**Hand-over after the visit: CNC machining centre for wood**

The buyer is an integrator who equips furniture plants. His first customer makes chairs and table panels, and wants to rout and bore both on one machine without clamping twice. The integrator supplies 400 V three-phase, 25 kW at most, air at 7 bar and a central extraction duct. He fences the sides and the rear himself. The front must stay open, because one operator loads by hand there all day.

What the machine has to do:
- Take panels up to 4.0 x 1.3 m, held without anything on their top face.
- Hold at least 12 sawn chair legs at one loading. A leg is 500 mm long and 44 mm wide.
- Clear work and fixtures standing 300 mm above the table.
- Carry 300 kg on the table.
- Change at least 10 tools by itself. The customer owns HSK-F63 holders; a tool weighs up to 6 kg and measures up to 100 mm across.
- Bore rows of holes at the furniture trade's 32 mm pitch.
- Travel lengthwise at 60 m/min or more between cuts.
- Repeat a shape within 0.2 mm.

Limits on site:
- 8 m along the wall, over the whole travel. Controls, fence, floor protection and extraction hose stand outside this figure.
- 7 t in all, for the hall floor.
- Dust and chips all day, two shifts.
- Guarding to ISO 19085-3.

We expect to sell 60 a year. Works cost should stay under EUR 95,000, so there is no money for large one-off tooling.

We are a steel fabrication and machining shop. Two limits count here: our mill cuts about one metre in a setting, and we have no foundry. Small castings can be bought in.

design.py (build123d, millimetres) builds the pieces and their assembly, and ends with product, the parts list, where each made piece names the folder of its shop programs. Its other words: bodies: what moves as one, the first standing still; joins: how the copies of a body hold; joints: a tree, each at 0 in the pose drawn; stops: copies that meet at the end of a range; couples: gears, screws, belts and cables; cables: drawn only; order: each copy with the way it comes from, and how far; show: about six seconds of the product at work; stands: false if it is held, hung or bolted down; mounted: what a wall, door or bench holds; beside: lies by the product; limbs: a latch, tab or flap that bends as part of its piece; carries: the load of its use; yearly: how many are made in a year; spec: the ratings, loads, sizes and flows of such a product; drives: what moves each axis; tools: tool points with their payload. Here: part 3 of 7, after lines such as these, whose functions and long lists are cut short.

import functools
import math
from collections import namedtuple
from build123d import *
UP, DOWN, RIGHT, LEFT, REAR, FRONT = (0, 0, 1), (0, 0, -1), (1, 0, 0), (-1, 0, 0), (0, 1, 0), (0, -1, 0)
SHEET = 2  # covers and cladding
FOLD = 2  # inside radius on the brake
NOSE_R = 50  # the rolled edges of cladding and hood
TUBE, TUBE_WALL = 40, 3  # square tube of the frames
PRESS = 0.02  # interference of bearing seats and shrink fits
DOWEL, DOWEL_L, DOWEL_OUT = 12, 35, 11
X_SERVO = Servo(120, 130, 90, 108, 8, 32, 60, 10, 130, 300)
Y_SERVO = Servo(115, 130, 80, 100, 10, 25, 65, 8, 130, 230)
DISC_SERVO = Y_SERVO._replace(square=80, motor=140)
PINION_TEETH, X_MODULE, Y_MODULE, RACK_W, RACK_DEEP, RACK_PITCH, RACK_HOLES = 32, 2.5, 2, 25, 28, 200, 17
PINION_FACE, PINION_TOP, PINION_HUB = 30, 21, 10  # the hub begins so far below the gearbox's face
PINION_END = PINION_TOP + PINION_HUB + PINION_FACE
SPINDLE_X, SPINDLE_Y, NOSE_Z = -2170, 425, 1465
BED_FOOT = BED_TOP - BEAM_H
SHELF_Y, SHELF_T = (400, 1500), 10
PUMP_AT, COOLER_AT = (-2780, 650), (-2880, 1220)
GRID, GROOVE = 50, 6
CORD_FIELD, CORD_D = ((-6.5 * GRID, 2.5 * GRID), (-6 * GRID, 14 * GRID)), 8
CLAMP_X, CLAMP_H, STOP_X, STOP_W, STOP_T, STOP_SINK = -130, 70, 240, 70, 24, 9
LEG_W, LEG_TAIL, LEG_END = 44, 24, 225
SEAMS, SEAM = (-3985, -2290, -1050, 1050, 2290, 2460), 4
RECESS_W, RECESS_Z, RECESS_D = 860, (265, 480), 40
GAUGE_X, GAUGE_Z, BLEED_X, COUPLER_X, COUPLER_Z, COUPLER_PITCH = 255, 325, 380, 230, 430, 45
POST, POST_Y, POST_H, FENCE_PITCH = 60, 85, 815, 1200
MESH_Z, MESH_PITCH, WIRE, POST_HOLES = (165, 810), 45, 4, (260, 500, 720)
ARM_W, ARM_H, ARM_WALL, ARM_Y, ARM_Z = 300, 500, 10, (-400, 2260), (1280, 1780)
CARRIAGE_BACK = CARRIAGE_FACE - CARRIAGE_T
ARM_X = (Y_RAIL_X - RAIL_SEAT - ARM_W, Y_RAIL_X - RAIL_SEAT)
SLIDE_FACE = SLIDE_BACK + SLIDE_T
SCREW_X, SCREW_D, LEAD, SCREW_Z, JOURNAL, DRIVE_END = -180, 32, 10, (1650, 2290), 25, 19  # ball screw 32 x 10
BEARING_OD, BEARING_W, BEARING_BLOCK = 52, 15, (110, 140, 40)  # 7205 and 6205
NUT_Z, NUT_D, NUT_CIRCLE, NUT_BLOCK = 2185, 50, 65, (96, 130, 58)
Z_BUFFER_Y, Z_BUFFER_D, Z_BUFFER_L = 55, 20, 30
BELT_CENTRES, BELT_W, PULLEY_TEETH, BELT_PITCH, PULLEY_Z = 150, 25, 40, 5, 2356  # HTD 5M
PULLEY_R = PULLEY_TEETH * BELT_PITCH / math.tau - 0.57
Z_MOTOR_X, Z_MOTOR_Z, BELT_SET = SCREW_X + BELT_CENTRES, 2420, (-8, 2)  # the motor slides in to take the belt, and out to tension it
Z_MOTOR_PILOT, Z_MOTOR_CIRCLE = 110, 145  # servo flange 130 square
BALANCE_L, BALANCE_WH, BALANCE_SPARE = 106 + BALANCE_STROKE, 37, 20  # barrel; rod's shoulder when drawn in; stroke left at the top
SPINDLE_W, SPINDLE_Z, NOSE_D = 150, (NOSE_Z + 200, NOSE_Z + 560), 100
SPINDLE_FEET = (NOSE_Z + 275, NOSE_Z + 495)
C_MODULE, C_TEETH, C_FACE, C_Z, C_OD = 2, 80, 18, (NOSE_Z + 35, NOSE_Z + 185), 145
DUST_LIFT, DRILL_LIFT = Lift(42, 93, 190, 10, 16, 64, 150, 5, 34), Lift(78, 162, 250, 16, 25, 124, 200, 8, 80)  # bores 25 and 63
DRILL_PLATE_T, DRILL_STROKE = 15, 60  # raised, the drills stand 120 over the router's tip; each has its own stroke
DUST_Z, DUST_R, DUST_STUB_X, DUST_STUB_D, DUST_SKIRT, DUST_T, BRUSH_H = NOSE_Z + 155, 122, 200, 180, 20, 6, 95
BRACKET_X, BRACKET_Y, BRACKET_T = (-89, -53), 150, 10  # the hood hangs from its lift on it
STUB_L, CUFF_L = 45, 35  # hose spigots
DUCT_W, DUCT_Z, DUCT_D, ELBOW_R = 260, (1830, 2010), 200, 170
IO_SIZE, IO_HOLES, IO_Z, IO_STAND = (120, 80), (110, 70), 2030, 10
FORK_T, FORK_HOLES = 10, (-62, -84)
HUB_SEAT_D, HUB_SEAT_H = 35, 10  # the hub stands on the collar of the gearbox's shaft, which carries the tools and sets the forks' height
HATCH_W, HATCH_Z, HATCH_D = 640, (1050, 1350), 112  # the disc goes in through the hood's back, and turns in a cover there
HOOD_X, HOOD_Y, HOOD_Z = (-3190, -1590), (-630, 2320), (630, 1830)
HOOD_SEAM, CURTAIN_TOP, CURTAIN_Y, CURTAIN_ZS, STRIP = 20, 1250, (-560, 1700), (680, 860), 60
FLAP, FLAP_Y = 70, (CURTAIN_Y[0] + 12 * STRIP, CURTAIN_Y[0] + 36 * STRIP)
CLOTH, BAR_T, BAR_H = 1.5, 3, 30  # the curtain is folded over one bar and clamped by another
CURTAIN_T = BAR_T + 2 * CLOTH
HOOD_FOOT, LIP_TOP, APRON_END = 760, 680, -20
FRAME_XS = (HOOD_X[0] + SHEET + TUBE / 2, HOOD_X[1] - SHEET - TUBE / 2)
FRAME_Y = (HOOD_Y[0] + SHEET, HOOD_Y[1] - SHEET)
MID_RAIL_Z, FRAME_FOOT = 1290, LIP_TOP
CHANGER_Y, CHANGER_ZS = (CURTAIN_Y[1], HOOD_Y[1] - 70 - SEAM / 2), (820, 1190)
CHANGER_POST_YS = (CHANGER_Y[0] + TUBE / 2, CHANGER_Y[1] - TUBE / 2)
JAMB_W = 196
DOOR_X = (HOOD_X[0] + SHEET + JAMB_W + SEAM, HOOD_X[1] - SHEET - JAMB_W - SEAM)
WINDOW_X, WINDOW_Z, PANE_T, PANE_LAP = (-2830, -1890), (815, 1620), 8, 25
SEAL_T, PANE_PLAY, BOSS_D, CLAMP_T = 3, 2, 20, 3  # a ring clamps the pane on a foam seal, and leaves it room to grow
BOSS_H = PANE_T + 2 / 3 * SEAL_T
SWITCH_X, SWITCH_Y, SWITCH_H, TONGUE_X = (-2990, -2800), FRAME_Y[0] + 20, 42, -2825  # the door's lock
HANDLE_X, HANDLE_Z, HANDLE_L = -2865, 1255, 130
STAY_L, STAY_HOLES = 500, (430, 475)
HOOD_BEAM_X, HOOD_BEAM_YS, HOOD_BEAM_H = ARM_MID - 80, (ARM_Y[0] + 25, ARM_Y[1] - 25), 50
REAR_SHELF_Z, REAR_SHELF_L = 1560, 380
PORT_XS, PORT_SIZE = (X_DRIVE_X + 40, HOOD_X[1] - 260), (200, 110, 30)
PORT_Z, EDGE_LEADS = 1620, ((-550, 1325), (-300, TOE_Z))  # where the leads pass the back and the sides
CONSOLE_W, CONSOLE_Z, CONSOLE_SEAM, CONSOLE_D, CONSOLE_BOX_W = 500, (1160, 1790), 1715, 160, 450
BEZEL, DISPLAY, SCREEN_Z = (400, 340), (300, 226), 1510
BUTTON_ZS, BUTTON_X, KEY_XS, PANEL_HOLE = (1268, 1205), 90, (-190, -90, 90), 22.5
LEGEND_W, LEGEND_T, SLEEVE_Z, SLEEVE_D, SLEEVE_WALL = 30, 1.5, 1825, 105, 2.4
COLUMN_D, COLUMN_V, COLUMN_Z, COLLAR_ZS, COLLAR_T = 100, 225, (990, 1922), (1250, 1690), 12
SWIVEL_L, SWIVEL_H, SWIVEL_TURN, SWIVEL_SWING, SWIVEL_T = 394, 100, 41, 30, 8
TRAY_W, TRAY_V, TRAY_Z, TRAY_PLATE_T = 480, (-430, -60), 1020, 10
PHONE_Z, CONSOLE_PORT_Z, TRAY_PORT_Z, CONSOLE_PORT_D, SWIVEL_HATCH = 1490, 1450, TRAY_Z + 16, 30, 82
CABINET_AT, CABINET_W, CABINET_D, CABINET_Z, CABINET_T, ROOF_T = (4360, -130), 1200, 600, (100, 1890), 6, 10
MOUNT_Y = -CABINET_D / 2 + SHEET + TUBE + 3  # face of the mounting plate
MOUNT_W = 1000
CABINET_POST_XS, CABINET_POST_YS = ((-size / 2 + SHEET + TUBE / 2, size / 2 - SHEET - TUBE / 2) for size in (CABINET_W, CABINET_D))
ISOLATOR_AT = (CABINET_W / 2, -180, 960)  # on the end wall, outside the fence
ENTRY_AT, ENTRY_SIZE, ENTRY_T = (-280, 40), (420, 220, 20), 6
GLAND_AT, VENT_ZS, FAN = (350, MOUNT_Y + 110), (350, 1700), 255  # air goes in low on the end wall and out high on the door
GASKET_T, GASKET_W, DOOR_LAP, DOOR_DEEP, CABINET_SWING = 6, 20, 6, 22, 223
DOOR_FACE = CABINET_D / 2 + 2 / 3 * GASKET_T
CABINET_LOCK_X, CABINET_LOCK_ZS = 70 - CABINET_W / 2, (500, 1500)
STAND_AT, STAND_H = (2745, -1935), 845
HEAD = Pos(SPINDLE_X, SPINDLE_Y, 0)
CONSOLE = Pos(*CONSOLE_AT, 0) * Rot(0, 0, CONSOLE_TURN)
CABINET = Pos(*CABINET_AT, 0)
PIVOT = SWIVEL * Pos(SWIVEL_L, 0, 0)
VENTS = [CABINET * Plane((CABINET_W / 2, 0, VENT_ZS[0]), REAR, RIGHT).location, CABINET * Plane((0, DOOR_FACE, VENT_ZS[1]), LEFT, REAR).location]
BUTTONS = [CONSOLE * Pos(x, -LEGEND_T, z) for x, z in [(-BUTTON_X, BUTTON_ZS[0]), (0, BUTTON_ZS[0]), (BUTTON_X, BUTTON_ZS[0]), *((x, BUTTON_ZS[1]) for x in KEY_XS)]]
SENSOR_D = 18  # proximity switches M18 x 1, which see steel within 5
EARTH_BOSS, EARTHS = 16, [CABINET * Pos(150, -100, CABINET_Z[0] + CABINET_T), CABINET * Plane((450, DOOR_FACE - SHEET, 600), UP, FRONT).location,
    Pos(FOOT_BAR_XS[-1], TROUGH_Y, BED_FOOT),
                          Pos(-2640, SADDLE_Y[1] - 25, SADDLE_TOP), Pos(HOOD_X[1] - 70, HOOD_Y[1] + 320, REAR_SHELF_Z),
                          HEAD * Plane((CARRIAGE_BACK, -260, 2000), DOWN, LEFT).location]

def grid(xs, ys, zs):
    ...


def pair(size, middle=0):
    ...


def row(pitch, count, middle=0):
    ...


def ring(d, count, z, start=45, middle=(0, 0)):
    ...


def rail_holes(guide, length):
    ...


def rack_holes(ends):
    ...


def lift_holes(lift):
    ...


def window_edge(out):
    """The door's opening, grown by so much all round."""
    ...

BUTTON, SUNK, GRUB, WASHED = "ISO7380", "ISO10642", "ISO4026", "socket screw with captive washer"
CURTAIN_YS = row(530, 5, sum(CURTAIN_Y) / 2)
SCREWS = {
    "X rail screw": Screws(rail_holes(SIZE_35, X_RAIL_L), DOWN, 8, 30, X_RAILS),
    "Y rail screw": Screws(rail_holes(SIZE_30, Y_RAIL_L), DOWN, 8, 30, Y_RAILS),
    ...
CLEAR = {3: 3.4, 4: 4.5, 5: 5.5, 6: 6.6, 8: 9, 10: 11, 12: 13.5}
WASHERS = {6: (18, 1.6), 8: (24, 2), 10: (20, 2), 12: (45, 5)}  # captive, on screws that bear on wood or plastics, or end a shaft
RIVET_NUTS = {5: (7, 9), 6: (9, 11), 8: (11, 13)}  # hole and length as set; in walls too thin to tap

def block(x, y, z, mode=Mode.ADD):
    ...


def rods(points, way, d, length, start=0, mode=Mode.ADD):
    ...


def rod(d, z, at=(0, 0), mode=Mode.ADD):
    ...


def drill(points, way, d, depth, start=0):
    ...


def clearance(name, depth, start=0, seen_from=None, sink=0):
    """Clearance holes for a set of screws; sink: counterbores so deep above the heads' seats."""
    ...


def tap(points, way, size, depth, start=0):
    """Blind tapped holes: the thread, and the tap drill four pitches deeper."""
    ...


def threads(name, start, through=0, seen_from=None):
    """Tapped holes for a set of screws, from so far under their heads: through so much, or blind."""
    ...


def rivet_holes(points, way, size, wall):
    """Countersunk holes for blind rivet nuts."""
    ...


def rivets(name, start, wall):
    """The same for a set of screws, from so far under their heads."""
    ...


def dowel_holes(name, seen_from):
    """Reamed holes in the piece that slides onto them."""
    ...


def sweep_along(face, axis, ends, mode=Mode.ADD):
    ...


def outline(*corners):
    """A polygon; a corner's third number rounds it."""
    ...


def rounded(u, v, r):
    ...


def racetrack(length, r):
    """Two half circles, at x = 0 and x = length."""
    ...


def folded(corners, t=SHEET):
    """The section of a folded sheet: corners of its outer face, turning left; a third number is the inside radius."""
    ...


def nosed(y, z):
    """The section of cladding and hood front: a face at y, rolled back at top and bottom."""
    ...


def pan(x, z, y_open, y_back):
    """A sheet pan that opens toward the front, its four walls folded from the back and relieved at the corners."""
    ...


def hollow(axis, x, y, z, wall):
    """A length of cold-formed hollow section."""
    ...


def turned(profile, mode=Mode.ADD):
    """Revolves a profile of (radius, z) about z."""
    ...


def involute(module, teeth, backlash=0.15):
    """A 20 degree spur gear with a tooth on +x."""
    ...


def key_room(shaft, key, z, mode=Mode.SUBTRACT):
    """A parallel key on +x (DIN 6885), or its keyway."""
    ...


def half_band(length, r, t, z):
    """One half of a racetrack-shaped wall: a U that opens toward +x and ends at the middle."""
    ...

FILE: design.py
def make_hood_sill():
    with BuildPart() as tube:
        hollow("x", (FRAME_XS[0] + TUBE / 2, FRAME_XS[1] - TUBE / 2), (FRAME_Y[0], FRAME_Y[0] + TUBE), (FRAME_FOOT, FRAME_FOOT + TUBE), TUBE_WALL)
        rivets("Door switch screw", SWITCH_H, TUBE_WALL)
    return tube.part


def make_hood_stay():
    with BuildPart() as stay:
        block((0, STAY_L), pair(TUBE), (0, TUBE))
        clearance("Stay screw", TUBE)
    return stay.part


def make_hood_beam():
    with BuildPart() as beam:
        block((0, HOOD_X[1] - SHEET - HOOD_BEAM_X), pair(TUBE), (0, HOOD_BEAM_H))
        clearance("Hood beam screw", HOOD_BEAM_H)
    return beam.part


def make_hinge_post():
    x = DOOR_X[1] + SEAM
    with BuildPart() as post:
        hollow("z", (x, x + TUBE), (FRAME_Y[0], FRAME_Y[0] + TUBE), (FRAME_FOOT + TUBE, ARM_Z[1] - TUBE), TUBE_WALL)
    return post.part


def bumper_holes(front):
    drill([(-SHEET / 2, y, z) for _, y, z in SCREWS["Left bumper screw"].points if (y < HOOD_SEAM) == front], RIGHT, CLEAR[6], SHEET)


def make_hood_front_side():
    (y0, _), (z0, z1), jamb, seam = HOOD_Y, HOOD_Z, CURTAIN_Y[0], HOOD_SEAM - SEAM / 2
    with BuildPart() as panel:
        sweep_along(outline((y0, z0, NOSE_R), (APRON_END, z0), (APRON_END, LIP_TOP), (jamb, LIP_TOP, 5), (jamb, CURTAIN_TOP, 5), (seam, CURTAIN_TOP),
            (seam, z1), (y0, z1, NOSE_R)), "x", pair(SHEET))
        bumper_holes(True)
        drill([(-SHEET / 2, y, z) for y, z in EDGE_LEADS], RIGHT, 8, SHEET)
        drill([(-SHEET / 2, y, z) for _, y, z in SCREWS["Left toe screw"].points], RIGHT, CLEAR[5], SHEET)
    return panel.part


def make_hood_rear_side():
    y1, z1, jamb, seam = HOOD_Y[1], HOOD_Z[1], CHANGER_Y[1] + SEAM / 2, HOOD_SEAM + SEAM / 2
    with BuildPart() as panel:
        sweep_along(outline((seam, CURTAIN_TOP), (jamb, CURTAIN_TOP, 5), (jamb, HOOD_FOOT), (y1, HOOD_FOOT), (y1, z1), (seam, z1)), "x", pair(SHEET))
        bumper_holes(False)
    return panel.part


def make_changer_panel():
    """It comes off: the magazine lies behind the right one, the lubricator and the X drive behind the left."""
    with BuildPart() as panel:
        block(pair(SHEET), CHANGER_Y, (HOOD_FOOT, CURTAIN_TOP - SEAM / 2))
        drill(grid([-SHEET / 2], CHANGER_POST_YS, CHANGER_ZS), RIGHT, CLEAR[6], SHEET)
    return panel.part


def make_hood_back():
    with BuildPart() as panel:
        block((HOOD_X[0] + SHEET, HOOD_X[1] - SHEET), (FRAME_Y[1], HOOD_Y[1]), (HOOD_FOOT, HOOD_Z[1]))
        for x in PORT_XS:  # cable ports
            sweep_along(rounded(pair(PORT_SIZE[0], x), pair(PORT_SIZE[1], PORT_Z), PORT_SIZE[2]), "y", (FRAME_Y[1], HOOD_Y[1]), Mode.SUBTRACT)
        sweep_along(rounded(pair(HATCH_W, SPINDLE_X), HATCH_Z, 10), "y", (FRAME_Y[1], HOOD_Y[1]), Mode.SUBTRACT)
        rivets("Magazine cover screw", SHEET, SHEET)
    return panel.part


def make_magazine_cover():
    (x0, x1), (z0, z1) = pair(HATCH_W + 20, SPINDLE_X), (HATCH_Z[0] - 10, HATCH_Z[1] + 10)
    near, far, inset = HOOD_Y[1] + SHEET, HOOD_Y[1] + HATCH_D, FOLD + SHEET + 1
    with BuildPart() as cover:
        sweep_along(folded([(near, z0 - 32), (near, z0), (far, z0), (far, z1), (near, z1), (near, z1 + 32)]), "x", (x0 + inset, x1 - inset))
        sweep_along(folded([(x1, near), (x1, far), (x0, far), (x0, near)]), "z", (z0 + inset, z1 - inset))
        clearance("Magazine cover screw", SHEET)
    return cover.part


def make_door_jamb():
    with BuildPart() as jamb:
        sweep_along(nosed(HOOD_Y[0], HOOD_Z), "x", (0, JAMB_W))
    return jamb.part


def make_door():
    with BuildPart() as door:
        sweep_along(nosed(HOOD_Y[0], HOOD_Z), "x", DOOR_X)
        sweep_along(rounded(WINDOW_X, WINDOW_Z, 5), "y", (HOOD_Y[0], HOOD_Y[0] + SHEET), Mode.SUBTRACT)
        clearance("Handle screw", SHEET)
    return door.part


def make_window():
    with BuildPart() as pane:
        sweep_along(rounded(*window_edge(PANE_LAP), 15), "y", (FRAME_Y[0] + BOSS_H - PANE_T, FRAME_Y[0] + BOSS_H))
    return pane.part


def make_window_clamp():
    y = (FRAME_Y[0] + BOSS_H, FRAME_Y[0] + BOSS_H + CLAMP_T)
    with BuildPart() as clamp:
        sweep_along(rounded(*window_edge(PANE_LAP + PANE_PLAY + BOSS_D), 15), "y", y)
        sweep_along(rounded(*window_edge(5), 10), "y", y, Mode.SUBTRACT)
        clearance("Window screw", CLAMP_T)
    return clamp.part


def make_curtain():
    """Impact-tested aramid cloth (ISO 19085-3), folded double; each ply covers the other's slits."""
    top = MID_RAIL_Z + BAR_H / 2
    with BuildPart() as curtain:
        for x, first in ((-CURTAIN_T / 2, STRIP), (BAR_T / 2, STRIP // 2)):
            with BuildSketch(Plane.YZ.offset(x)):
                add(outline((CURTAIN_Y[0], CURTAIN_ZS[0]), (APRON_END - 1, CURTAIN_ZS[0]), (APRON_END - 1, CURTAIN_ZS[1]), (CURTAIN_Y[1], CURTAIN_ZS[1]),
                    (CURTAIN_Y[1], top), (CURTAIN_Y[0], top)))
                with Locations(*[(y, CURTAIN_TOP) for y in sorted({*range(CURTAIN_Y[0] + first, CURTAIN_Y[1] - 20, STRIP), *FLAP_Y})]):
                    Rectangle(2, CURTAIN_TOP - CURTAIN_ZS[0], align=(Align.CENTER, Align.MAX), mode=Mode.SUBTRACT)
            extrude(amount=CLOTH)
        revolve(Plane.XY.offset(top) * outline((BAR_T / 2, CURTAIN_Y[0]), (CURTAIN_T / 2, CURTAIN_Y[0]), (CURTAIN_T / 2, CURTAIN_Y[1]), (BAR_T / 2, CURTAIN_Y[1])),
            Axis((0, 0, top), FRONT), 180)
        drill(grid([-CURTAIN_T / 2], CURTAIN_YS, [MID_RAIL_Z]), RIGHT, CLEAR[6], CURTAIN_T)
    return curtain.part


def make_curtain_bar():
    with BuildPart() as bar:
        block(pair(BAR_T), CURTAIN_Y, pair(BAR_H, MID_RAIL_Z))
        drill(grid([-BAR_T / 2], CURTAIN_YS, [MID_RAIL_Z]), RIGHT, CLEAR[6], BAR_T)
    return bar.part


def make_rear_shelf():
    x, y = HOOD_X[1] - SHEET, (HOOD_Y[1], HOOD_Y[1] + REAR_SHELF_L)
    with BuildPart() as shelf:
        sweep_along(folded([(x, REAR_SHELF_Z - 70), (x, REAR_SHELF_Z), (x - 140, REAR_SHELF_Z)], 3), "y", y)
        clearance("Terminal box screw", 3)
    return shelf.part


# ================================================================ console and cabinet
def make_console_front():
    with BuildPart() as panel:
        sweep_along(folded([(0, CONSOLE_SEAM - 0.5), (0, CONSOLE_Z[0]), (50, CONSOLE_Z[0])]), "x", pair(CONSOLE_W))
        sweep_along(rounded(pair(BEZEL[0] - 40), pair(BEZEL[1] - 40, SCREEN_Z), 4), "y", (0, SHEET), Mode.SUBTRACT)
        drill([(CONSOLE.inverse() * b).position for b in BUTTONS], REAR, PANEL_HOLE, SHEET, LEGEND_T)
        clearance("Screen screw", SHEET)
        clearance("Console front screw", SHEET)
    return panel.part


def make_console_cap():
    with BuildPart() as cap:
        sweep_along(folded([(110, CONSOLE_Z[1]), (0, CONSOLE_Z[1], 28), (0, CONSOLE_SEAM + 0.5)]), "x", pair(CONSOLE_W))
        clearance("Console cap screw", SHEET)
    return cap.part


def make_console_box():
    with BuildPart() as box:
        pan(pair(CONSOLE_BOX_W), (CONSOLE_Z[0] + SHEET, CONSOLE_Z[1] - SHEET), SHEET + FOLD + 1, CONSOLE_D)
        block(pair(CONSOLE_W), (0, 32), (CONSOLE_Z[1] - 34, CONSOLE_Z[1]), Mode.SUBTRACT)  # room for the cap's nose
        for name in ("Console front screw", "Console cap screw"):
            clearance(name, SHEET, SHEET)
        for name in ("Collar screw", "Phone screw"):
            clearance(name, SHEET)
        drill([(0, CONSOLE_D, CONSOLE_PORT_Z)], FRONT, CONSOLE_PORT_D, SHEET)  # lead from the column
        drill([(CONSOLE_BOX_W / 2, 90, PHONE_Z)], LEFT, 8, SHEET)  # telephone lead
    return box.part


def make_console_column():
    with BuildPart() as column:
        rod(COLUMN_D, COLUMN_Z)
        rod(COLUMN_D - 8, COLUMN_Z, mode=Mode.SUBTRACT)
        drill(grid([0], [-COLUMN_D / 2], (TRAY_PORT_Z, CONSOLE_PORT_Z)), REAR, CONSOLE_PORT_D, 12)
    return column.part


def make_column_sleeve():
    with BuildPart() as sleeve:
        rod(SLEEVE_D, (SLEEVE_Z, COLUMN_Z[1]))
        rod(SLEEVE_D - 2 * SLEEVE_WALL, (SLEEVE_Z, COLUMN_Z[1]), mode=Mode.SUBTRACT)
    return sleeve.part


def make_column_cap():
    with BuildPart() as cap:
        rod(COLUMN_D, (COLUMN_Z[0] - 3, COLUMN_Z[0]))
    return cap.part


def make_console_collar():
    with BuildPart() as collar:
        sweep_along(outline((-65, CONSOLE_D - COLUMN_V), (65, CONSOLE_D - COLUMN_V), (65, 65, 60), (-65, 65, 60)), "z", (0, COLLAR_T))
        rod(COLUMN_D + 0.2, (0, COLLAR_T), mode=Mode.SUBTRACT)
        tap(grid(pair(100), [CONSOLE_D - COLUMN_V], [COLLAR_T / 2]), REAR, 6, 12)
    return collar.part


def make_tray_plate():
    z, front, rear = (TRAY_Z - SHEET - TRAY_PLATE_T, TRAY_Z - SHEET), -380, -110
    with BuildPart() as plate:
        sweep_along(outline((-400, front, 8), (480, front, 8), (480, rear, 8), (150, rear), (66, COLUMN_V + 66, 60), (-66, COLUMN_V + 66, 60), (-150, rear),
            (-400, rear, 8)), "z", z)
        rod(COLUMN_D + 0.2, z, (0, COLUMN_V), Mode.SUBTRACT)
    return plate.part


def make_keyboard_tray():
    with BuildPart() as tray:
        sweep_along(folded([(TRAY_V[1], TRAY_Z), (TRAY_V[0], TRAY_Z, 18), (TRAY_V[0], TRAY_Z - 48)]), "x", pair(TRAY_W))
    return tray.part


def make_swivel_floor():
    with BuildPart() as plate:
        sweep_along(racetrack(SWIVEL_L, COLUMN_D / 2), "z", (0, SWIVEL_T))
        rod(60, (0, SWIVEL_T), mode=Mode.SUBTRACT)
        rod(40, (0, SWIVEL_T), (SWIVEL_L, 0), Mode.SUBTRACT)
        clearance("Swivel head screw", SWIVEL_T)
    return plate.part


def make_swivel_wall():
    with BuildPart() as wall:
        half_band(SWIVEL_L, COLUMN_D / 2, 3, (SWIVEL_T, SWIVEL_H - 6))
    return wall.part


def make_swivel_lid():
    with BuildPart() as plate:
        sweep_along(racetrack(SWIVEL_L, COLUMN_D / 2), "z", (SWIVEL_H - 6, SWIVEL_H))
        drill(grid((0, SWIVEL_L), [0], [SWIVEL_H]), DOWN, SWIVEL_HATCH, 6)  # to reach the screws and thread the leads
    return plate.part


CABINET_IN = (pair(CABINET_W - 2 * SHEET), pair(CABINET_D - 2 * SHEET), (CABINET_Z[0] + CABINET_T, CABINET_Z[1] - ROOF_T))


def make_plinth():
    with BuildPart() as plinth:
        hollow("x", pair(CABINET_W - 20), pair(60), (0, CABINET_Z[0]), 4)
        drill(grid(pair(CABINET_W - 90), [0], [0]), UP, 13.5, 4)  # floor anchors, against the console's overhang
    return plinth.part


def make_cabinet_floor():
    with BuildPart() as plate:
        block(*CABINET_IN[:2], (CABINET_Z[0], CABINET_IN[2][0]))
        sweep_along(rounded(*(pair(size, at) for size, at in zip(ENTRY_SIZE, ENTRY_AT)), ENTRY_SIZE[2]), "z", (CABINET_Z[0], CABINET_IN[2][0]), Mode.SUBTRACT)  # cable entry
        rod(32.5, (CABINET_Z[0], CABINET_IN[2][0]), GLAND_AT, Mode.SUBTRACT)
        threads("Entry screw", ENTRY_T, CABINET_T)
    return plate.part


def make_cabinet_roof():
    with BuildPart() as plate:
        block(*CABINET_IN[:2], (CABINET_IN[2][1], CABINET_Z[1]))
        clearance("Swivel screw", ROOF_T, seen_from=CABINET)
        rod(40, (CABINET_IN[2][1], CABINET_Z[1]), tuple((CABINET.inverse() * PIVOT).position)[:2], Mode.SUBTRACT)
    return plate.part


def make_cabinet_post():
    with BuildPart() as post:
        hollow("z", pair(TUBE), pair(TUBE), CABINET_IN[2], TUBE_WALL)
        rivet_holes(grid([0], [TUBE / 2], sorted({p[2] for p in SCREWS["Mounting plate screw"].points})), FRONT, 6, TUBE_WALL)
    return post.part


def make_cabinet_rail():
    with BuildPart() as rail:
        hollow("x", (CABINET_POST_XS[0] + TUBE / 2, CABINET_POST_XS[1] - TUBE / 2), pair(TUBE, CABINET_POST_YS[1]), (0, TUBE), TUBE_WALL)
    return rail.part


def make_cabinet_front():
    with BuildPart() as panel:
        block(pair(CABINET_W), (-CABINET_D / 2, SHEET - CABINET_D / 2), CABINET_Z)
    return panel.part


def make_cabinet_side():
    with BuildPart() as panel:
        block(pair(SHEET), CABINET_IN[1], CABINET_Z)
    return panel.part


def vent(place):
    """Slots before a filter, too narrow for a finger, and its screw holes."""
    face = Plane(CABINET.inverse() * place)
    with BuildSketch(face) as slots:
        with GridLocations(100, 15, 2, 12):
            SlotOverall(90, 9)
        with Locations(*SCREWS["Fan screw"].points):
            Circle(CLEAR[4] / 2)
    extrude(slots.sketch, -SHEET, mode=Mode.SUBTRACT)


def make_cabinet_end():
    with BuildPart() as panel:
        block((CABINET_W / 2 - SHEET, CABINET_W / 2), CABINET_IN[1], CABINET_Z)
        drill([ISOLATOR_AT], LEFT, PANEL_HOLE, SHEET)
        vent(VENTS[0])
    return panel.part


def make_cabinet_door():
    with BuildPart() as panel:
        pan(pair(CABINET_W + 2 * DOOR_LAP), (CABINET_Z[0] - DOOR_LAP, CABINET_Z[1] + DOOR_LAP), DOOR_FACE - DOOR_DEEP, DOOR_FACE)
        drill(grid([CABINET_LOCK_X], [DOOR_FACE], CABINET_LOCK_ZS), FRONT, PANEL_HOLE, SHEET)
        vent(VENTS[1])
    return panel.part


def make_mounting_plate():
    with BuildPart() as plate:
        block(pair(MOUNT_W), (MOUNT_Y - 3, MOUNT_Y), (340, 1760))
        clearance("Mounting plate screw", 3)
        rivets("Unit screw", 3, 3)
    return plate.part


# ================================================================ button post
def make_stand_base():
    with BuildPart() as base:
        rod(300, (0, 8))
    return base.part


def make_stand_tube():
    with BuildPart() as tube:
        hollow("z", pair(30), pair(30), (8, STAND_H), TUBE_WALL)
    return tube.part


def make_stand_top():
    with BuildPart() as plate:
        sweep_along(rounded(pair(90), (-140, 125), 8), "z", (STAND_H, STAND_H + 4))
        clearance("Station screw", 4)
    return plate.part


# ================================================================ bought: fasteners
def hexagon(flats, z, mode=Mode.ADD):
    with BuildSketch() as sketch:
        RegularPolygon(flats / 2, 6, major_radius=False)
    sweep_along(sketch.sketch, "z", z, mode)


@functools.cache
def standard_screw(kind, size, length):
    r = size / 2
    with BuildPart() as screw:
        if kind in ("ISO4762", WASHED):
            head, (washer, t) = {3: 5.5, 4: 7, 5: 8.5, 6: 10, 8: 13, 10: 16, 12: 18}[size] / 2, WASHERS[size] if kind == WASHED else (0, 0)
            turned([(0, t - length), (r, t - length), (r, t), (head, t), (head, t + size), (0, t + size)])
            hexagon({3: 2.5, 4: 3, 5: 4, 6: 5, 8: 6, 10: 8, 12: 10}[size], (t + 0.45 * size, t + size), Mode.SUBTRACT)
            if washer:
                rod(washer, (0, t))
        elif kind == BUTTON:
            head, high = {4: 7.6, 5: 9.5, 6: 10.5, 8: 14, 10: 17.5}[size] / 2, 0.55 * size
            turned([(0, -length), (r, -length), (r, 0), (head, 0), (head, 0.15 * high), (0.8 * head, 0.62 * high), (0.45 * head, high), (0, high)])
            hexagon({4: 2.5, 5: 3, 6: 4, 8: 5, 10: 6}[size], (0.35 * high, high), Mode.SUBTRACT)
        elif kind == SUNK:
            turned([(0, -length), (r, -length), (r, -0.62 * size), (1.12 * size, 0), (0, 0)])
            hexagon({5: 3, 6: 4, 8: 5}[size], (-0.45 * size, 0), Mode.SUBTRACT)
        else:
            rod(size, (-length, 0))
            hexagon(r, (-r, 0), Mode.SUBTRACT)
    return screw.part


def make_screw(name):
    return standard_screw(SCREWS[name].kind, SCREWS[name].size, SCREWS[name].length)


def make_nut(size, flats, high):
    with BuildPart() as nut:
        hexagon(flats, (0, high))
        rod(size, (0, high), mode=Mode.SUBTRACT)
    return nut.part


def make_ring_nut(size, outside, high):
    with BuildPart() as nut:
        rod(outside, (0, high))
        rod(size, (0, high), mode=Mode.SUBTRACT)
        with PolarLocations(outside / 2, 4):
            Box(4, 5, 2 * high, mode=Mode.SUBTRACT)
    return nut.part


def make_rivet_nut(size):
    """Countersunk; the collar that folds behind the wall isn't drawn"""
    hole, long = RIVET_NUTS[size]
    with BuildPart() as nut:
        turned([(size / 2, 0), (hole / 2 + 1, 0), (hole / 2, -1), (hole / 2, -long), (size / 2, -long)])
    return nut.part


def make_flange_nut():
    with BuildPart() as nut:
        hexagon(13, (0, 8))
        rod(18, (0, 1.5))
        rod(8, (0, 8), mode=Mode.SUBTRACT)
    return nut.part


def make_earth_boss():
    with BuildPart() as boss:
        rod(20, (0, EARTH_BOSS))
        rod(8, (0, EARTH_BOSS), mode=Mode.SUBTRACT)
    return boss.part


def make_edging(size, wall):
    """A rubber strip round a cable port."""
    wide, high, r = size
    with BuildPart() as strip:
        sweep_along(rounded(pair(wide), pair(high), r), "z", (-wall, 0))
        sweep_along(rounded(pair(wide + 12), pair(high + 12), r + 6), "z", (0, 2))
        sweep_along(rounded(pair(wide - 6), pair(high - 6), r - 3), "z", (-wall, 2), Mode.SUBTRACT)
    return strip.part


def make_hatch_plug():
    r = SWIVEL_HATCH / 2
    with BuildPart() as plug:
        turned([(0, 1.5), (r + 3, 1.5), (r + 3, 0), (r, 0), (r, -6), (r + 0.7, -6), (r - 0.5, -11), (r - 1.5, -11), (r - 1.5, 0), (0, 0)])  # barb under the lid
    return plug.part


def make_hose_cuff(spigot, outside):
    """The end of a hose, in its worm-drive clip."""
    with BuildPart() as cuff:
        rod(outside, (0, CUFF_L))
        rods([(outside / 2 + 2, -12, CUFF_L / 2)], REAR, 10, 24)
        rod(spigot, (0, CUFF_L), mode=Mode.SUBTRACT)
    return cuff.part


def make_board_spacer():
    with BuildPart() as spacer:
        hexagon(5.5, (-IO_STAND, 0))
        rod(3, (-IO_STAND - 6, -IO_STAND))
        rod(3, (-7, 0), mode=Mode.SUBTRACT)
    return spacer.part


def make_bush(hole, wall, bore):
    """A grommet; its second lip, behind the wall, isn't drawn"""
    with BuildPart() as bush:
        turned([(bore / 2, 2), (hole / 2 + 3, 2), (hole / 2 + 3, 0), (hole / 2, 0), (hole / 2, -wall), (bore / 2, -wall)])
    return bush.part


def make_mains_gland():
    with BuildPart() as gland:
        rod(32, (-14, 30))
        hexagon(41, (0, 6))
        hexagon(41, (14, 34))
        rod(22, (-14, 34), mode=Mode.SUBTRACT)
    return gland.part


def make_earth_lug():
    with BuildPart() as lug:
        sweep_along(rounded((-26, 8), pair(16), 7), "z", (0, 3))
        block((-40, -18), pair(9), (0, 9))
        rod(8.4, (0, 3), mode=Mode.SUBTRACT)
    return lug.part


def make_levelling_foot():
    with BuildPart() as foot:
        turned([(0, 0), (80, 0), (80, 12), (30, 32), (12, 32), (12, BED_FOOT + 45), (0, BED_FOOT + 45)])
        hexagon(36, (32, 54))
        rod(18, (0, 32), (58, 0), Mode.SUBTRACT)  # floor anchor
    return foot.part


def make_buffer():
    r = Z_BUFFER_D / 2
    with BuildPart() as buffer:
        turned([(0, -12), (3, -12), (3, 0), (r, 0), (r, Z_BUFFER_L - 3), (r - 3, Z_BUFFER_L), (0, Z_BUFFER_L)])
    return buffer.part


def make_shock(shock):
    """Its collar bears on the plate, and a nut behind that locks it. The plunger is drawn out and doesn't move"""
    collar = shock.out - shock.stroke - 12
    with BuildPart() as absorber:
        rod(shock.d, (-shock.back, 0))
        rod(shock.d + 12, (0, collar))
        rod(round(shock.d / 3), (collar, shock.out - 12))
        rod(shock.d - 8, (shock.out - 12, shock.out))
    return absorber.part


def make_dowel():
    r = DOWEL / 2
    with BuildPart() as pin:
        turned([(0, 0), (r - 1.2, 0), (r, 1.2), (r, DOWEL_L - 1.2), (r - 1.2, DOWEL_L), (0, DOWEL_L)])
    return pin.part


def make_door_boss():
    with BuildPart() as boss:
        rod(BOSS_D, (0, BOSS_H))
        rod(6, (0, BOSS_H), mode=Mode.SUBTRACT)
    return boss.part


# ================================================================ bought: guides, racks and ball screw
def rail_section(guide, play=0):
    w, n, h = guide.w / 2 + play, guide.waist / 2 + play, guide.h
    side = [(w, -play), (w, 0.45 * h), (n, 0.58 * h), (n, 0.68 * h), (w, 0.8 * h), (w, 0.95 * h + play), (w - 0.05 * h, h + play)]
    return outline(*side, *[(-y, z) for y, z in side[::-1]])


def make_rail(guide, length):
    with BuildPart() as rail:
        sweep_along(rail_section(guide), "x", pair(length))
        drill(rail_holes(guide, length), DOWN, guide.screw + 1, guide.h - guide.sink)
        drill(rail_holes(guide, length), UP, {8: 14, 6: 11}[guide.screw], guide.sink)
    return rail.part


def block_holes(guide):
    return grid(pair(guide.along), pair(guide.across), [guide.top])


def make_runner_block(guide):
    with BuildPart() as runner:
        block(pair(guide.steel), pair(guide.body), (guide.gap, guide.top))
        block(pair(guide.steel), pair(guide.wide), (guide.top - guide.flange, guide.top))
        block(pair(guide.long), pair(guide.body - 2), (guide.gap, guide.top - 2))  # end caps with their wipers
        sweep_along(rail_section(guide, 0.05), "x", pair(guide.long), Mode.SUBTRACT)
        drill(block_holes(guide), DOWN, guide.thread, guide.flange)
    return runner.part

def make_rack(module, ends):
    pitch, lean = math.pi * module, math.tan(math.radians(20))
    root, tip = pitch / 4 - 1.25 * module * lean, pitch / 4 + module * lean
    gaps = [k * pitch for k in range(math.ceil((ends[0] + pitch) / pitch), math.floor(ends[1] / pitch))]
    teeth = [p for x in gaps[::-1] for p in ((x + tip, module), (x + root, -1.25 * module), (x - root, -1.25 * module), (x - tip, module))]
    with BuildPart() as rack:
        sweep_along(outline((ends[0], -RACK_DEEP), (ends[1], -RACK_DEEP), (ends[1], module), *teeth, (ends[0], module)), "z", (0, RACK_W))
        drill(rack_holes(ends), DOWN, 7, RACK_W)
        drill(rack_holes(ends), UP, 11, 7)
    return rack.part


def make_pinion(module, servo):
    """X's is shrunk on up to the shaft's shoulder and held by an end screw; a set screw bears on the key of Y's."""
    hub, whole = (-PINION_TOP - PINION_HUB, -PINION_TOP), (-PINION_END, -PINION_TOP)
    with BuildPart() as pinion:
        sweep_along(involute(module, PINION_TEETH), "z", (whole[0], hub[0]))
        rod(56 if servo is X_SERVO else 44, hub)
        rod(servo.shaft - PRESS * (servo is X_SERVO), whole, mode=Mode.SUBTRACT)
        key_room(servo.shaft, servo.key, whole)
        if servo is Y_SERVO:
            threads("Y pinion screw", -1, 8)
    return pinion.part


def make_ball_screw():
    low, high = SCREW_Z
    with BuildPart() as screw:
        rod(JOURNAL, (low - 20, PULLEY_Z))
        rod(JOURNAL + PRESS / 2, (low - BEARING_W, high + 2 * BEARING_W))  # bearing seats, k5
        rod(SCREW_D, (low, high))  # the ball thread, at its major diameter
        rod(DRIVE_END, (PULLEY_Z, PULLEY_Z + 40))
        key_room(DRIVE_END, 6, (PULLEY_Z + 2, PULLEY_Z + 36), Mode.ADD)
    return screw.part


def make_ball_nut():
    with BuildPart() as nut:
        rod(80, (NUT_Z - 12, NUT_Z))
        block(pair(62), pair(80), (NUT_Z - 12, NUT_Z), Mode.INTERSECT)
        rod(NUT_D, (NUT_Z, NUT_Z + 78))
        rod(SCREW_D + 0.1, (NUT_Z - 12, NUT_Z + 78), mode=Mode.SUBTRACT)
        clearance("Ball nut screw", 12)
    return nut.part


def make_bearing_ring(bore, outside, wide, inner):
    """One ring of a ball bearing; the inner one carries the row of balls as a band that runs in the outer one's groove."""
    a, b = bore / 2, outside / 2
    land, back, groove = a + 0.3 * (b - a), a + 0.7 * (b - a), a + 0.8 * (b - a)
    with BuildPart() as race:
        if inner:
            turned([(a, 0), (land, 0), (land, 0.25 * wide), (groove, 0.25 * wide), (groove, 0.75 * wide), (land, 0.75 * wide), (land, wide), (a, wide)])
        else:
            turned([(back, 0), (b, 0), (b, wide), (back, wide), (back, 0.75 * wide + 0.02), (groove + 0.02, 0.75 * wide + 0.02),
                (groove + 0.02, 0.25 * wide - 0.02), (back, 0.25 * wide - 0.02)])
    return race.part


def make_pulley():
    with BuildPart() as pulley:
        rod(2 * PULLEY_R, (13, 40))
        with PolarLocations(PULLEY_R - 0.6, PULLEY_TEETH):
            Cylinder(1.5, 80, mode=Mode.SUBTRACT)
        rod(42, (0, 12))
        for z in ((12, 13), (40, 41)):  # flanges
            rod(70, z)
        rod(DRIVE_END, (0, 41), mode=Mode.SUBTRACT)
        key_room(DRIVE_END, 6, (0, 41))
        threads("Screw pulley screw", -1, 9)
    return pulley.part


def make_belt():
    with BuildPart() as belt:  # teeth not drawn
        sweep_along(racetrack(BELT_CENTRES, PULLEY_R + 1.8), "z", (14, 14 + BELT_W))
        sweep_along(racetrack(BELT_CENTRES, PULLEY_R + 0.02), "z", (14, 14 + BELT_W), Mode.SUBTRACT)
    return belt.part


# ================================================================ bought: servos, spindle and cylinders
def motor_case(square, z):
    """A servo's case: flange, body with its corners cut away, encoder cap, two plugs, and the room of its rotor."""
    (z0, z1), h, cut = z, square / 2, 0.3 * square
    sweep_along(rounded(pair(square), pair(square), square / 20), "z", (z0, z0 + 12))
    sweep_along(outline((h, cut - h), (h, h - cut), (h - cut, h), (cut - h, h), (-h, h - cut), (-h, cut - h), (cut - h, -h), (h - cut, -h)), "z",
        (z0 + 12, z1 - 35))
    rod(0.9 * square, (z1 - 35, z1))
    rods(motor_plugs(square, z1), DOWN, square / 5, 25)
    rod(0.55 * square + 1, (z0 + 24, z1 - 44), mode=Mode.SUBTRACT)
    rod(0.2 * square + 0.06, (z0 - 4, z1 - 20), mode=Mode.SUBTRACT)


def motor_plugs(square, top):
    return grid([0], pair(0.45 * square), [top + 25])


def motor_rotor(square, z):
    rod(0.55 * square, (z[0] + 24.05, z[1] - 44.05))
    rod(0.2 * square, (z[0] - 3, z[1] - 21))


def make_servo_motor(servo):
    with BuildPart() as motor:
        motor_case(servo.square, (servo.long, servo.long + servo.motor))
    return motor.part


def make_servo_rotor(servo):
    with BuildPart() as rotor:
        motor_rotor(servo.square, (servo.long, servo.long + servo.motor))
        rod(0.12 * servo.d, (0.6 * servo.long + 0.5, servo.long))  # sun shaft
    return rotor.part


def make_gearbox(servo):
    with BuildPart() as case:
        rod(servo.d, (0, servo.long))
        rod(servo.pilot, (-4, 0))
        rod(servo.shaft + 0.06, (-4, servo.long), mode=Mode.SUBTRACT)
        rod(0.68 * servo.d, (0.25 * servo.long, servo.long - 10), mode=Mode.SUBTRACT)
        rod(0.3 * servo.d, (servo.long - 10, servo.long), mode=Mode.SUBTRACT)
        drill(ring(servo.circle, 4, 0), UP, servo.screw, 2 * servo.screw)
    return case.part


def make_gearbox_output(servo):
    with BuildPart() as shaft:
        rod(servo.shaft, (-servo.reach, 0.3 * servo.long))
        rod(0.66 * servo.d, (0.25 * servo.long + 0.05, 0.6 * servo.long))  # planet carrier
        key_room(servo.shaft, servo.key, (4 - servo.reach, -17), Mode.ADD)
        if servo is X_SERVO:
            rod(servo.shaft + 8, (-PINION_TOP, -5))
            drill([(0, 0, -servo.reach)], UP, 12, 28)  # centre hole DIN 332 DS M12
        if servo is DISC_SERVO:
            rod(HUB_SEAT_D, (-HUB_SEAT_H, -5))
    return shaft.part


Z_MOTOR_L = 250  # with its brake


def make_z_motor():
    with BuildPart() as motor:
        rod(Z_MOTOR_PILOT, (-3.5, 0))
        motor_case(X_SERVO.square, (0, Z_MOTOR_L))
        clearance("Z motor screw", 12)
    return motor.part


def make_z_rotor():
    with BuildPart() as rotor:
        motor_rotor(X_SERVO.square, (0, Z_MOTOR_L))
        rod(DRIVE_END, (PULLEY_Z - Z_MOTOR_Z + 1, 0))
        key_room(DRIVE_END, 6, (PULLEY_Z - Z_MOTOR_Z + 2, PULLEY_Z - Z_MOTOR_Z + 36), Mode.ADD)
    return rotor.part


SPINDLE_PLUGS = grid([35], pair(60), [SPINDLE_Z[1] + 30])


def make_spindle():
    z0, z1 = SPINDLE_Z
    with BuildPart() as housing:
        sweep_along(rounded(pair(SPINDLE_W), pair(SPINDLE_W), 14), "z", SPINDLE_Z)
        block((SLIDE_FACE, -SPINDLE_W / 2), pair(120), SPINDLE_Z)
        for z in SPINDLE_FEET:
            block((SLIDE_FACE, -SPINDLE_W / 2), pair(220), pair(90, z))
        rod(NOSE_D + 10, (C_Z[1], z0))
        rod(NOSE_D, (NOSE_Z + 12, C_Z[1]))  # seat of the C axis, h5
        rod(70, (z1, z1 + 60), (-25, 0))  # release cylinder
        rods(SPINDLE_PLUGS, DOWN, 28, 30)
        rod(60.06, (NOSE_Z, z1 - 30), mode=Mode.SUBTRACT)
        rod(81, (z0 + 40, z1 - 90), mode=Mode.SUBTRACT)
        clearance("Spindle screw", -SPINDLE_W / 2 - SLIDE_FACE)
        dowel_holes("spindle", HEAD)
    return housing.part


def make_spindle_shaft():
    with BuildPart() as shaft:
        rod(60, (NOSE_Z, SPINDLE_Z[1] - 31))
        rod(66, (NOSE_Z, NOSE_Z + 11))
        rod(80, (SPINDLE_Z[0] + 40.05, SPINDLE_Z[1] - 90.05))  # rotor
        turned([(0, NOSE_Z), (19 - PRESS / 2, NOSE_Z), (17.7 - PRESS / 2, NOSE_Z + 26), (0, NOSE_Z + 26)], Mode.SUBTRACT)  # HSK-F63, taper 1:10, tight when the faces meet
    return shaft.part


def make_tool_holder():
    with BuildPart() as holder:  # HSK-F63 collet chuck
        turned([(14, 25), (17.75, 25), (19, 0), (31.5, 0), (31.5, -13), (27.5, -13), (27.5, -23.1), (31.5, -23.1), (31.5, -26), (22, -26), (22, -50), (27, -50),
            (27, -71), (22, -75), (10, -75), (10, -30), (0, -30), (0, 3), (14, 3)])
    return holder.part


def make_router_bit():
    with BuildPart() as bit:
        rod(20, (-125, -30))
        for s in (-1, 1):  # flutes; each leaves a bevelled edge
            sweep_along(outline((3 * s, 0), (11 * s, 0), (11 * s, 11 * s), (-1 * s, 11 * s)), "z", (-125, -82), Mode.SUBTRACT)
    return bit.part


def make_profile_cutter():
    with BuildPart() as cutter:
        turned([(0, -30), (10 + PRESS / 2, -30), (10 + PRESS / 2, -80), (48, -80), (48, -88), (36, -102, 14), (48, -117), (48, -125), (0, -125)])
        with PolarLocations(44, 3):
            Box(30, 14, 300, rotation=(0, 0, 25), mode=Mode.SUBTRACT)
    return cutter.part


def make_tool_fork():
    side = [(-96, 16, 5), (-52, 20), (-28, 38, 12), (10, 38, 8), (22, 33, 2), (10, 26)]
    with BuildPart() as fork:
        sweep_along(outline(*[(c[0], -c[1], *c[2:]) for c in side], (0, -20), (0, 20), *side[::-1]), "z", (0, FORK_T))
        rod(55.1, (0, FORK_T), mode=Mode.SUBTRACT)
        block((-48, -20), pair(8), (0, FORK_T), Mode.SUBTRACT)  # lets the jaws spring
        clearance("Fork screw", FORK_T)
    return fork.part


def make_balance_barrel():
    with BuildPart() as barrel:
        for z in ((0, 33), (BALANCE_L - 33, BALANCE_L)):
            sweep_along(rounded(pair(65), pair(65), 8), "z", z)
        sweep_along(rounded(pair(61), pair(61), 14), "z", (33, BALANCE_L - 33))
        rod(40, (-27, 0))
        rod(50, (33, BALANCE_L - 33), mode=Mode.SUBTRACT)
        rod(20.06, (-27, 33), mode=Mode.SUBTRACT)
        drill(grid(pair(46.5), pair(46.5), [0]), UP, 8, 18)
    return barrel.part


ROD_SHOULDER, ROD_THREAD = -BALANCE_WH - BALANCE_SPARE, 32


def make_balance_rod():
    top = BALANCE_L - 33 - BALANCE_SPARE
    with BuildPart() as piston:
        rod(49.9, (top - 40, top))
        rod(20, (ROD_SHOULDER, top - 40))
        rod(16, (ROD_SHOULDER - ROD_THREAD, ROD_SHOULDER))
    return piston.part


def lift_guides(lift):
    return grid([lift.deep / 2], pair(lift.guides), [lift.yoke])


def make_lift_body(lift):
    with BuildPart() as body:
        sweep_along(rounded((0, lift.deep), pair(lift.wide), 3), "z", (lift.yoke + 4, lift.yoke + 4 + lift.long))
        drill(lift_guides(lift), UP, lift.rod + 0.06, lift.long + 4)
        drill([(lift.deep / 2, 0, lift.yoke)], UP, 0.75 * lift.rod + 0.06, lift.long - 10)
        drill(lift_holes(lift), LEFT, CLEAR[lift.screw], lift.deep)
    return body.part


def make_lift_yoke(lift):
    with BuildPart() as yoke:
        block((3, lift.deep - 3), pair(lift.wide - 2), (0, lift.yoke))
        rods(lift_guides(lift), UP, lift.rod, lift.long + 30)
        rods([(lift.deep / 2, 0, lift.yoke)], UP, 0.75 * lift.rod, lift.long - 12)
        if lift is DUST_LIFT:
            threads("Dust lid screw", BRACKET_T, lift.yoke)
        else:
            threads("Drill plate screw", DRILL_PLATE_T, lift.yoke)
    return yoke.part


DRILL_PITCH = 32
DRILLS = [(40, -110 + DRILL_PITCH * k, -150) for k in range(7)] + [(40 + DRILL_PITCH * k, 82, -150) for k in range(1, 5)]
CORNER_DRILL, DRILL_VALVES = DRILLS[6], ((90, 215), (12, 62), (0, 70))


def make_drill_block():
    """Each of the thirteen spindles has its own cylinder and valve; only the corner one is drawn to move"""
    others = [p for p in DRILLS if p is not CORNER_DRILL]
    with BuildPart() as unit:
        sweep_along(rounded((4, 220), (-135, 105), 6), "z", (-150, 0))
        block((4, 80), pair(100), (-10, 0), Mode.SUBTRACT)  # between its two mounting pads
        rod(110, (0, 190), (155, -50))  # motor
        rods([(x, y, 0) for x, y, _ in DRILLS[8:]], UP, 28, 90)  # spindle cylinders
        block(*DRILL_VALVES)  # valve terminal with its bus node
        with Locations(*grid(row(8, 12, sum(DRILL_VALVES[0]) / 2), [sum(DRILL_VALVES[1]) / 2], [DRILL_VALVES[2][1]])):
            Box(1, 50, 30, mode=Mode.SUBTRACT)
        block((120, 170), (-100, -30), (-205, -150))  # head of the horizontal drills and the saw
        rods(others, DOWN, 20, 40)  # chucks and drills
        rods(others, DOWN, 5, 85)
        rods(grid([120], pair(DRILL_PITCH, -65), [-188]), LEFT, 8, 55)
        drill([CORNER_DRILL], UP, 20.06, 15)
        drill([CORNER_DRILL], UP, 25, DRILL_STROKE + 15, 15)
        drill(SCREWS["Drill block screw"].points, DOWN, 8, 18)
    return unit.part


def make_drill_spindle():
    with BuildPart() as quill:
        rods([CORNER_DRILL], UP, 24.94, 15, DRILL_STROKE + 15)  # piston
        rods([CORNER_DRILL], UP, 20, DRILL_STROKE + 55, -40)
        rods([CORNER_DRILL], DOWN, 5, 85)
    return quill.part


def make_brush():
    z = DUST_Z - DUST_SKIRT
    with BuildPart() as brush:
        sweep_along(racetrack(DUST_STUB_X, DUST_R - SHEET), "z", (z, z + 20))
        extrude(Plane.XY.offset(z) * racetrack(DUST_STUB_X, DUST_R - SHEET - 1), BRUSH_H, dir=DOWN)
        sweep_along(racetrack(DUST_STUB_X, DUST_R - 12), "z", (z - BRUSH_H, z + 20), Mode.SUBTRACT)
        threads("Brush screw", SHEET, 10)
        threads("Rear brush screw", SHEET, 10)
    return brush.part


def make_elbow():
    with BuildPart() as elbow:
        with BuildSketch(Plane.XY.offset(3)):
            Circle(DUCT_D / 2)
            Circle(DUCT_D / 2 - 1.5, mode=Mode.SUBTRACT)
        revolve(axis=Axis((ELBOW_R, 0, 3), REAR), revolution_arc=90)
        extrude(elbow.faces().filter_by(GeomType.PLANE).sort_by(Axis.X)[-1], STUB_L, dir=RIGHT)  # spigot
        rod(DUCT_D + 46, (0, 3))
        rod(DUCT_D - 3, (0, 3), mode=Mode.SUBTRACT)
        clearance("Elbow screw", 3)
    return elbow.part


def make_proximity_switch():
    with BuildPart() as switch:
        rod(SENSOR_D, (0, 75))
        rod(12, (75, 90))  # M12 plug
    return switch.part


def make_valve_island():
    with BuildPart() as island:
        block((CARRIAGE_BACK - 50, CARRIAGE_BACK), pair(150), (2185, 2245))
        for y in row(20, 5):
            block((CARRIAGE_BACK - 80, CARRIAGE_BACK - 50), pair(17, y), (2180, 2265))
        clearance("Valve island screw", 50)
    return island.part


def make_lubricator():
    with BuildPart() as pump:
        block((ARM_X[0] - 8, ARM_X[0]), pair(140, 1980), (1080, 1180))
        block((ARM_X[0] - 90, ARM_X[0] - 8), pair(80, 1980), (1070, 1140))
        rod(78, (1140, 1240), (ARM_X[0] - 50, 1980))
        clearance("Lubricator screw", 8)
    return pump.part


# ================================================================ bought: vacuum, clamps and fittings
SHELF_TOP = BED_FOOT + SHELF_T


def make_vacuum_pump():
    x, y = PUMP_AT
    with BuildPart() as pump:
        block(pair(460, x), pair(480, y), (SHELF_TOP, SHELF_TOP + 10))
        sweep_along(rounded(pair(360, y), (SHELF_TOP + 5, SHELF_TOP + 380), 50), "x", (x - 100, x + 260))
        rods([(x - 100, y, SHELF_TOP + 190)], LEFT, 240, 290)  # motor
        rod(160, (SHELF_TOP + 370, SHELF_TOP + 480), (x + 140, y))  # filter
        clearance("Pump screw", 10)
    return pump.part


def make_cooler():
    x, y = COOLER_AT
    with BuildPart() as cooler:
        block(pair(440, x), pair(500, y), (SHELF_TOP, SHELF_TOP + 10))
        sweep_along(rounded(pair(440, x), pair(400, y), 15), "z", (SHELF_TOP + 10, SHELF_TOP + 480))
        rod(300, (SHELF_TOP + 465, SHELF_TOP + 480), (x, y), Mode.SUBTRACT)  # fan
        clearance("Cooler screw", 10)
    return cooler.part


def make_vacuum_valve():
    with BuildPart() as valve:
        block(pair(136), pair(60), (0, 10))
        block(pair(80), pair(130), (10, 70))
        rod(50, (70, 130))
        drill(grid(pair(110), [0], [0]), UP, CLEAR[8], 10)
    return valve.part


def make_clamp_valve():
    with BuildPart() as valve:
        block(pair(136), pair(40), (0, 10))
        block(pair(80), pair(36), (10, 55))
        rod(30, (55, 100))
        drill(grid(pair(110), [0], [0]), UP, CLEAR[8], 10)
    return valve.part


def make_port_plug():
    with BuildPart() as plug:
        rod(20, (-14, 0))
        hexagon(10, (-8, 0), Mode.SUBTRACT)
    return plug.part


def make_sealing_cord():
    """It stands a quarter of its height over the table; a panel squeezes it flush. Drawn square in its groove"""
    with BuildPart() as cord:
        block(*((a - GROOVE / 2, b + GROOVE / 2) for a, b in CORD_FIELD), (-GROOVE, CORD_D - GROOVE))
        block(*((a + GROOVE / 2, b - GROOVE / 2) for a, b in CORD_FIELD), (-GROOVE, CORD_D - GROOVE), Mode.SUBTRACT)
    return cord.part


def make_air_unit():
    with BuildPart() as unit:
        block(pair(136), pair(160), (0, 10))
        block(pair(8, -36), pair(160), (10, 220))
        block((-32, 32), pair(160), (160, 220))
        rods(grid([0], pair(80), [160]), DOWN, 52, 120)  # bowls of separator and fine filter
        rod(44, (220, 290), (0, -40))  # regulator
        drill(grid(pair(110), [0], [0]), UP, CLEAR[8], 10)
    return unit.part


def make_hose_nipple():
    with BuildPart() as nipple:
        rod(20, (0, 18))
        hexagon(30, (-10, 0))
        rod(24, (-45, -10))
        rod(15, (-45, 18), mode=Mode.SUBTRACT)
    return nipple.part


def make_clamp_bridge():
    """Its plunger is drawn down on the work, and doesn't move"""
    with BuildPart() as bridge:
        rods(grid([0], pair(68), [0]), UP, 20, CLAMP_H)
        sweep_along(rounded(pair(110), pair(96), 14), "z", (CLAMP_H - 10, CLAMP_H))
        rod(14, (LEG_TAIL + 6, CLAMP_H - 10))
        rod(38, (LEG_TAIL, LEG_TAIL + 6))
        drill(grid([0], pair(68), [0]), UP, CLEAR[6], CLAMP_H)
        rod(20, (CLAMP_H - 8, CLAMP_H), mode=Mode.SUBTRACT)
    return bridge.part


def make_clamp_cylinder():
    with BuildPart() as cylinder:
        sweep_along(rounded(pair(120), pair(54), 26), "z", (CLAMP_H, CLAMP_H + 22))
        rod(20, (CLAMP_H - 7, CLAMP_H))  # threaded nose
    return cylinder.part


def make_chair_leg():
    """The workpiece: a cabriole leg, sawn out and waiting for its profile."""
    with BuildPart() as leg:
        sweep_along(outline((-275, 0), (LEG_END, 0), (LEG_END, 34), (130, 40, 120), (78, 56, 30), (62, 100, 14), (10, 100, 14), (0, 50, 20),
            (-30, LEG_TAIL, 20), (-190, LEG_TAIL), (-275, 16)), "y", pair(LEG_W))
    return leg.part


def make_gauge():
    with BuildPart() as gauge:
        turned([(0, -18), (30, -18), (30, 0), (50, 0), (50, 14), (46, 18), (38, 18), (38, 10), (0, 10)])
    return gauge.part


def make_gauge_dial():
    with BuildPart() as dial:
        rod(75.9, (10, 14))
        with Locations((0, 0, 14)):
            with PolarLocations(31, 11, -45, 297):  # ticks
                Box(8, 1.5, 1, mode=Mode.SUBTRACT)
            Box(3, 44, 2, rotation=(0, 0, 20))  # pointer
    return dial.part


def make_coupler_strip():
    with BuildPart() as strip:
        block(pair(290), (RECESS_D + SHEET, RECESS_D + 22), pair(32))
        rods(grid(row(COUPLER_PITCH, 6), [RECESS_D + SHEET], [0]), FRONT, 22, 34)
        drill(grid(row(COUPLER_PITCH, 6), [RECESS_D - 32], [0]), REAR, 9, 20)
        drill(grid(pair(6 * COUPLER_PITCH), [RECESS_D + SHEET], [0]), REAR, 5, 14)
    return strip.part


def make_bleed_valve():
    with BuildPart() as valve:
        rod(10, (-18, 0))
        rod(16, (0, 18))
        block(pair(50), pair(8), (18, 26))
    return valve.part


def make_wire_mesh():
    wide, high = FENCE_PITCH - POST - 30, MESH_Z[1] - MESH_Z[0] - 30
    z = sum(MESH_Z) / 2
    with BuildPart() as mesh:
        with Locations(*grid(row(MESH_PITCH, int(wide // MESH_PITCH)), [TUBE / 2 + WIRE / 2], [z])):  # square wires
            Box(WIRE, WIRE, high)
        with Locations(*grid([0], [TUBE / 2 + WIRE / 2], row(MESH_PITCH, int(high // MESH_PITCH), z))):
            Box(wide, WIRE, WIRE)
    return mesh.part


def make_bumper(y, name):
    """A pressure-sensitive edge on its carrier, drawn standing out along +x."""
    holes = [(6, py, 0) for _, py, _ in SCREWS[name].points]
    with BuildPart() as edge:
        sweep_along(outline((0, -22), (48, -22, 20), (48, 22, 20), (0, 22)), "y", pair(y[1] - y[0]))
        drill([(x, py - sum(y) / 2, z) for x, py, z in holes], LEFT, CLEAR[SCREWS[name].size], 6)
        drill([(x, py - sum(y) / 2, z) for x, py, z in holes], RIGHT, 12, 45)
    return edge.part


def make_hinge_half(fixed):
    with BuildPart() as half:
        if fixed:
            rod(16, (0, 46))
            rod(10, (46, 72))
            rod(12, (72, 76))  # its head keeps the door on
            block((3, 24), (4, 9), (0, 38))
        else:
            rod(16, (46, 86))
            block((-24, -3), (4, 9), (48, 86))
            rod(10.1, (46, 78), mode=Mode.SUBTRACT)
            rod(12.2, (71.8, 78), mode=Mode.SUBTRACT)
    return half.part


def make_handle():
    with BuildPart() as handle:
        with BuildLine() as path:
            FilletPolyline((0, 0, -HANDLE_L / 2), (0, -55, -HANDLE_L / 2), (0, -55, HANDLE_L / 2), (0, 0, HANDLE_L / 2), radius=28)
        with BuildSketch(Plane(path.line @ 0, z_dir=path.line % 0)):
            Circle(8)
        sweep()
        drill(grid([0], [0], pair(HANDLE_L)), FRONT, 6, 14)
    return handle.part
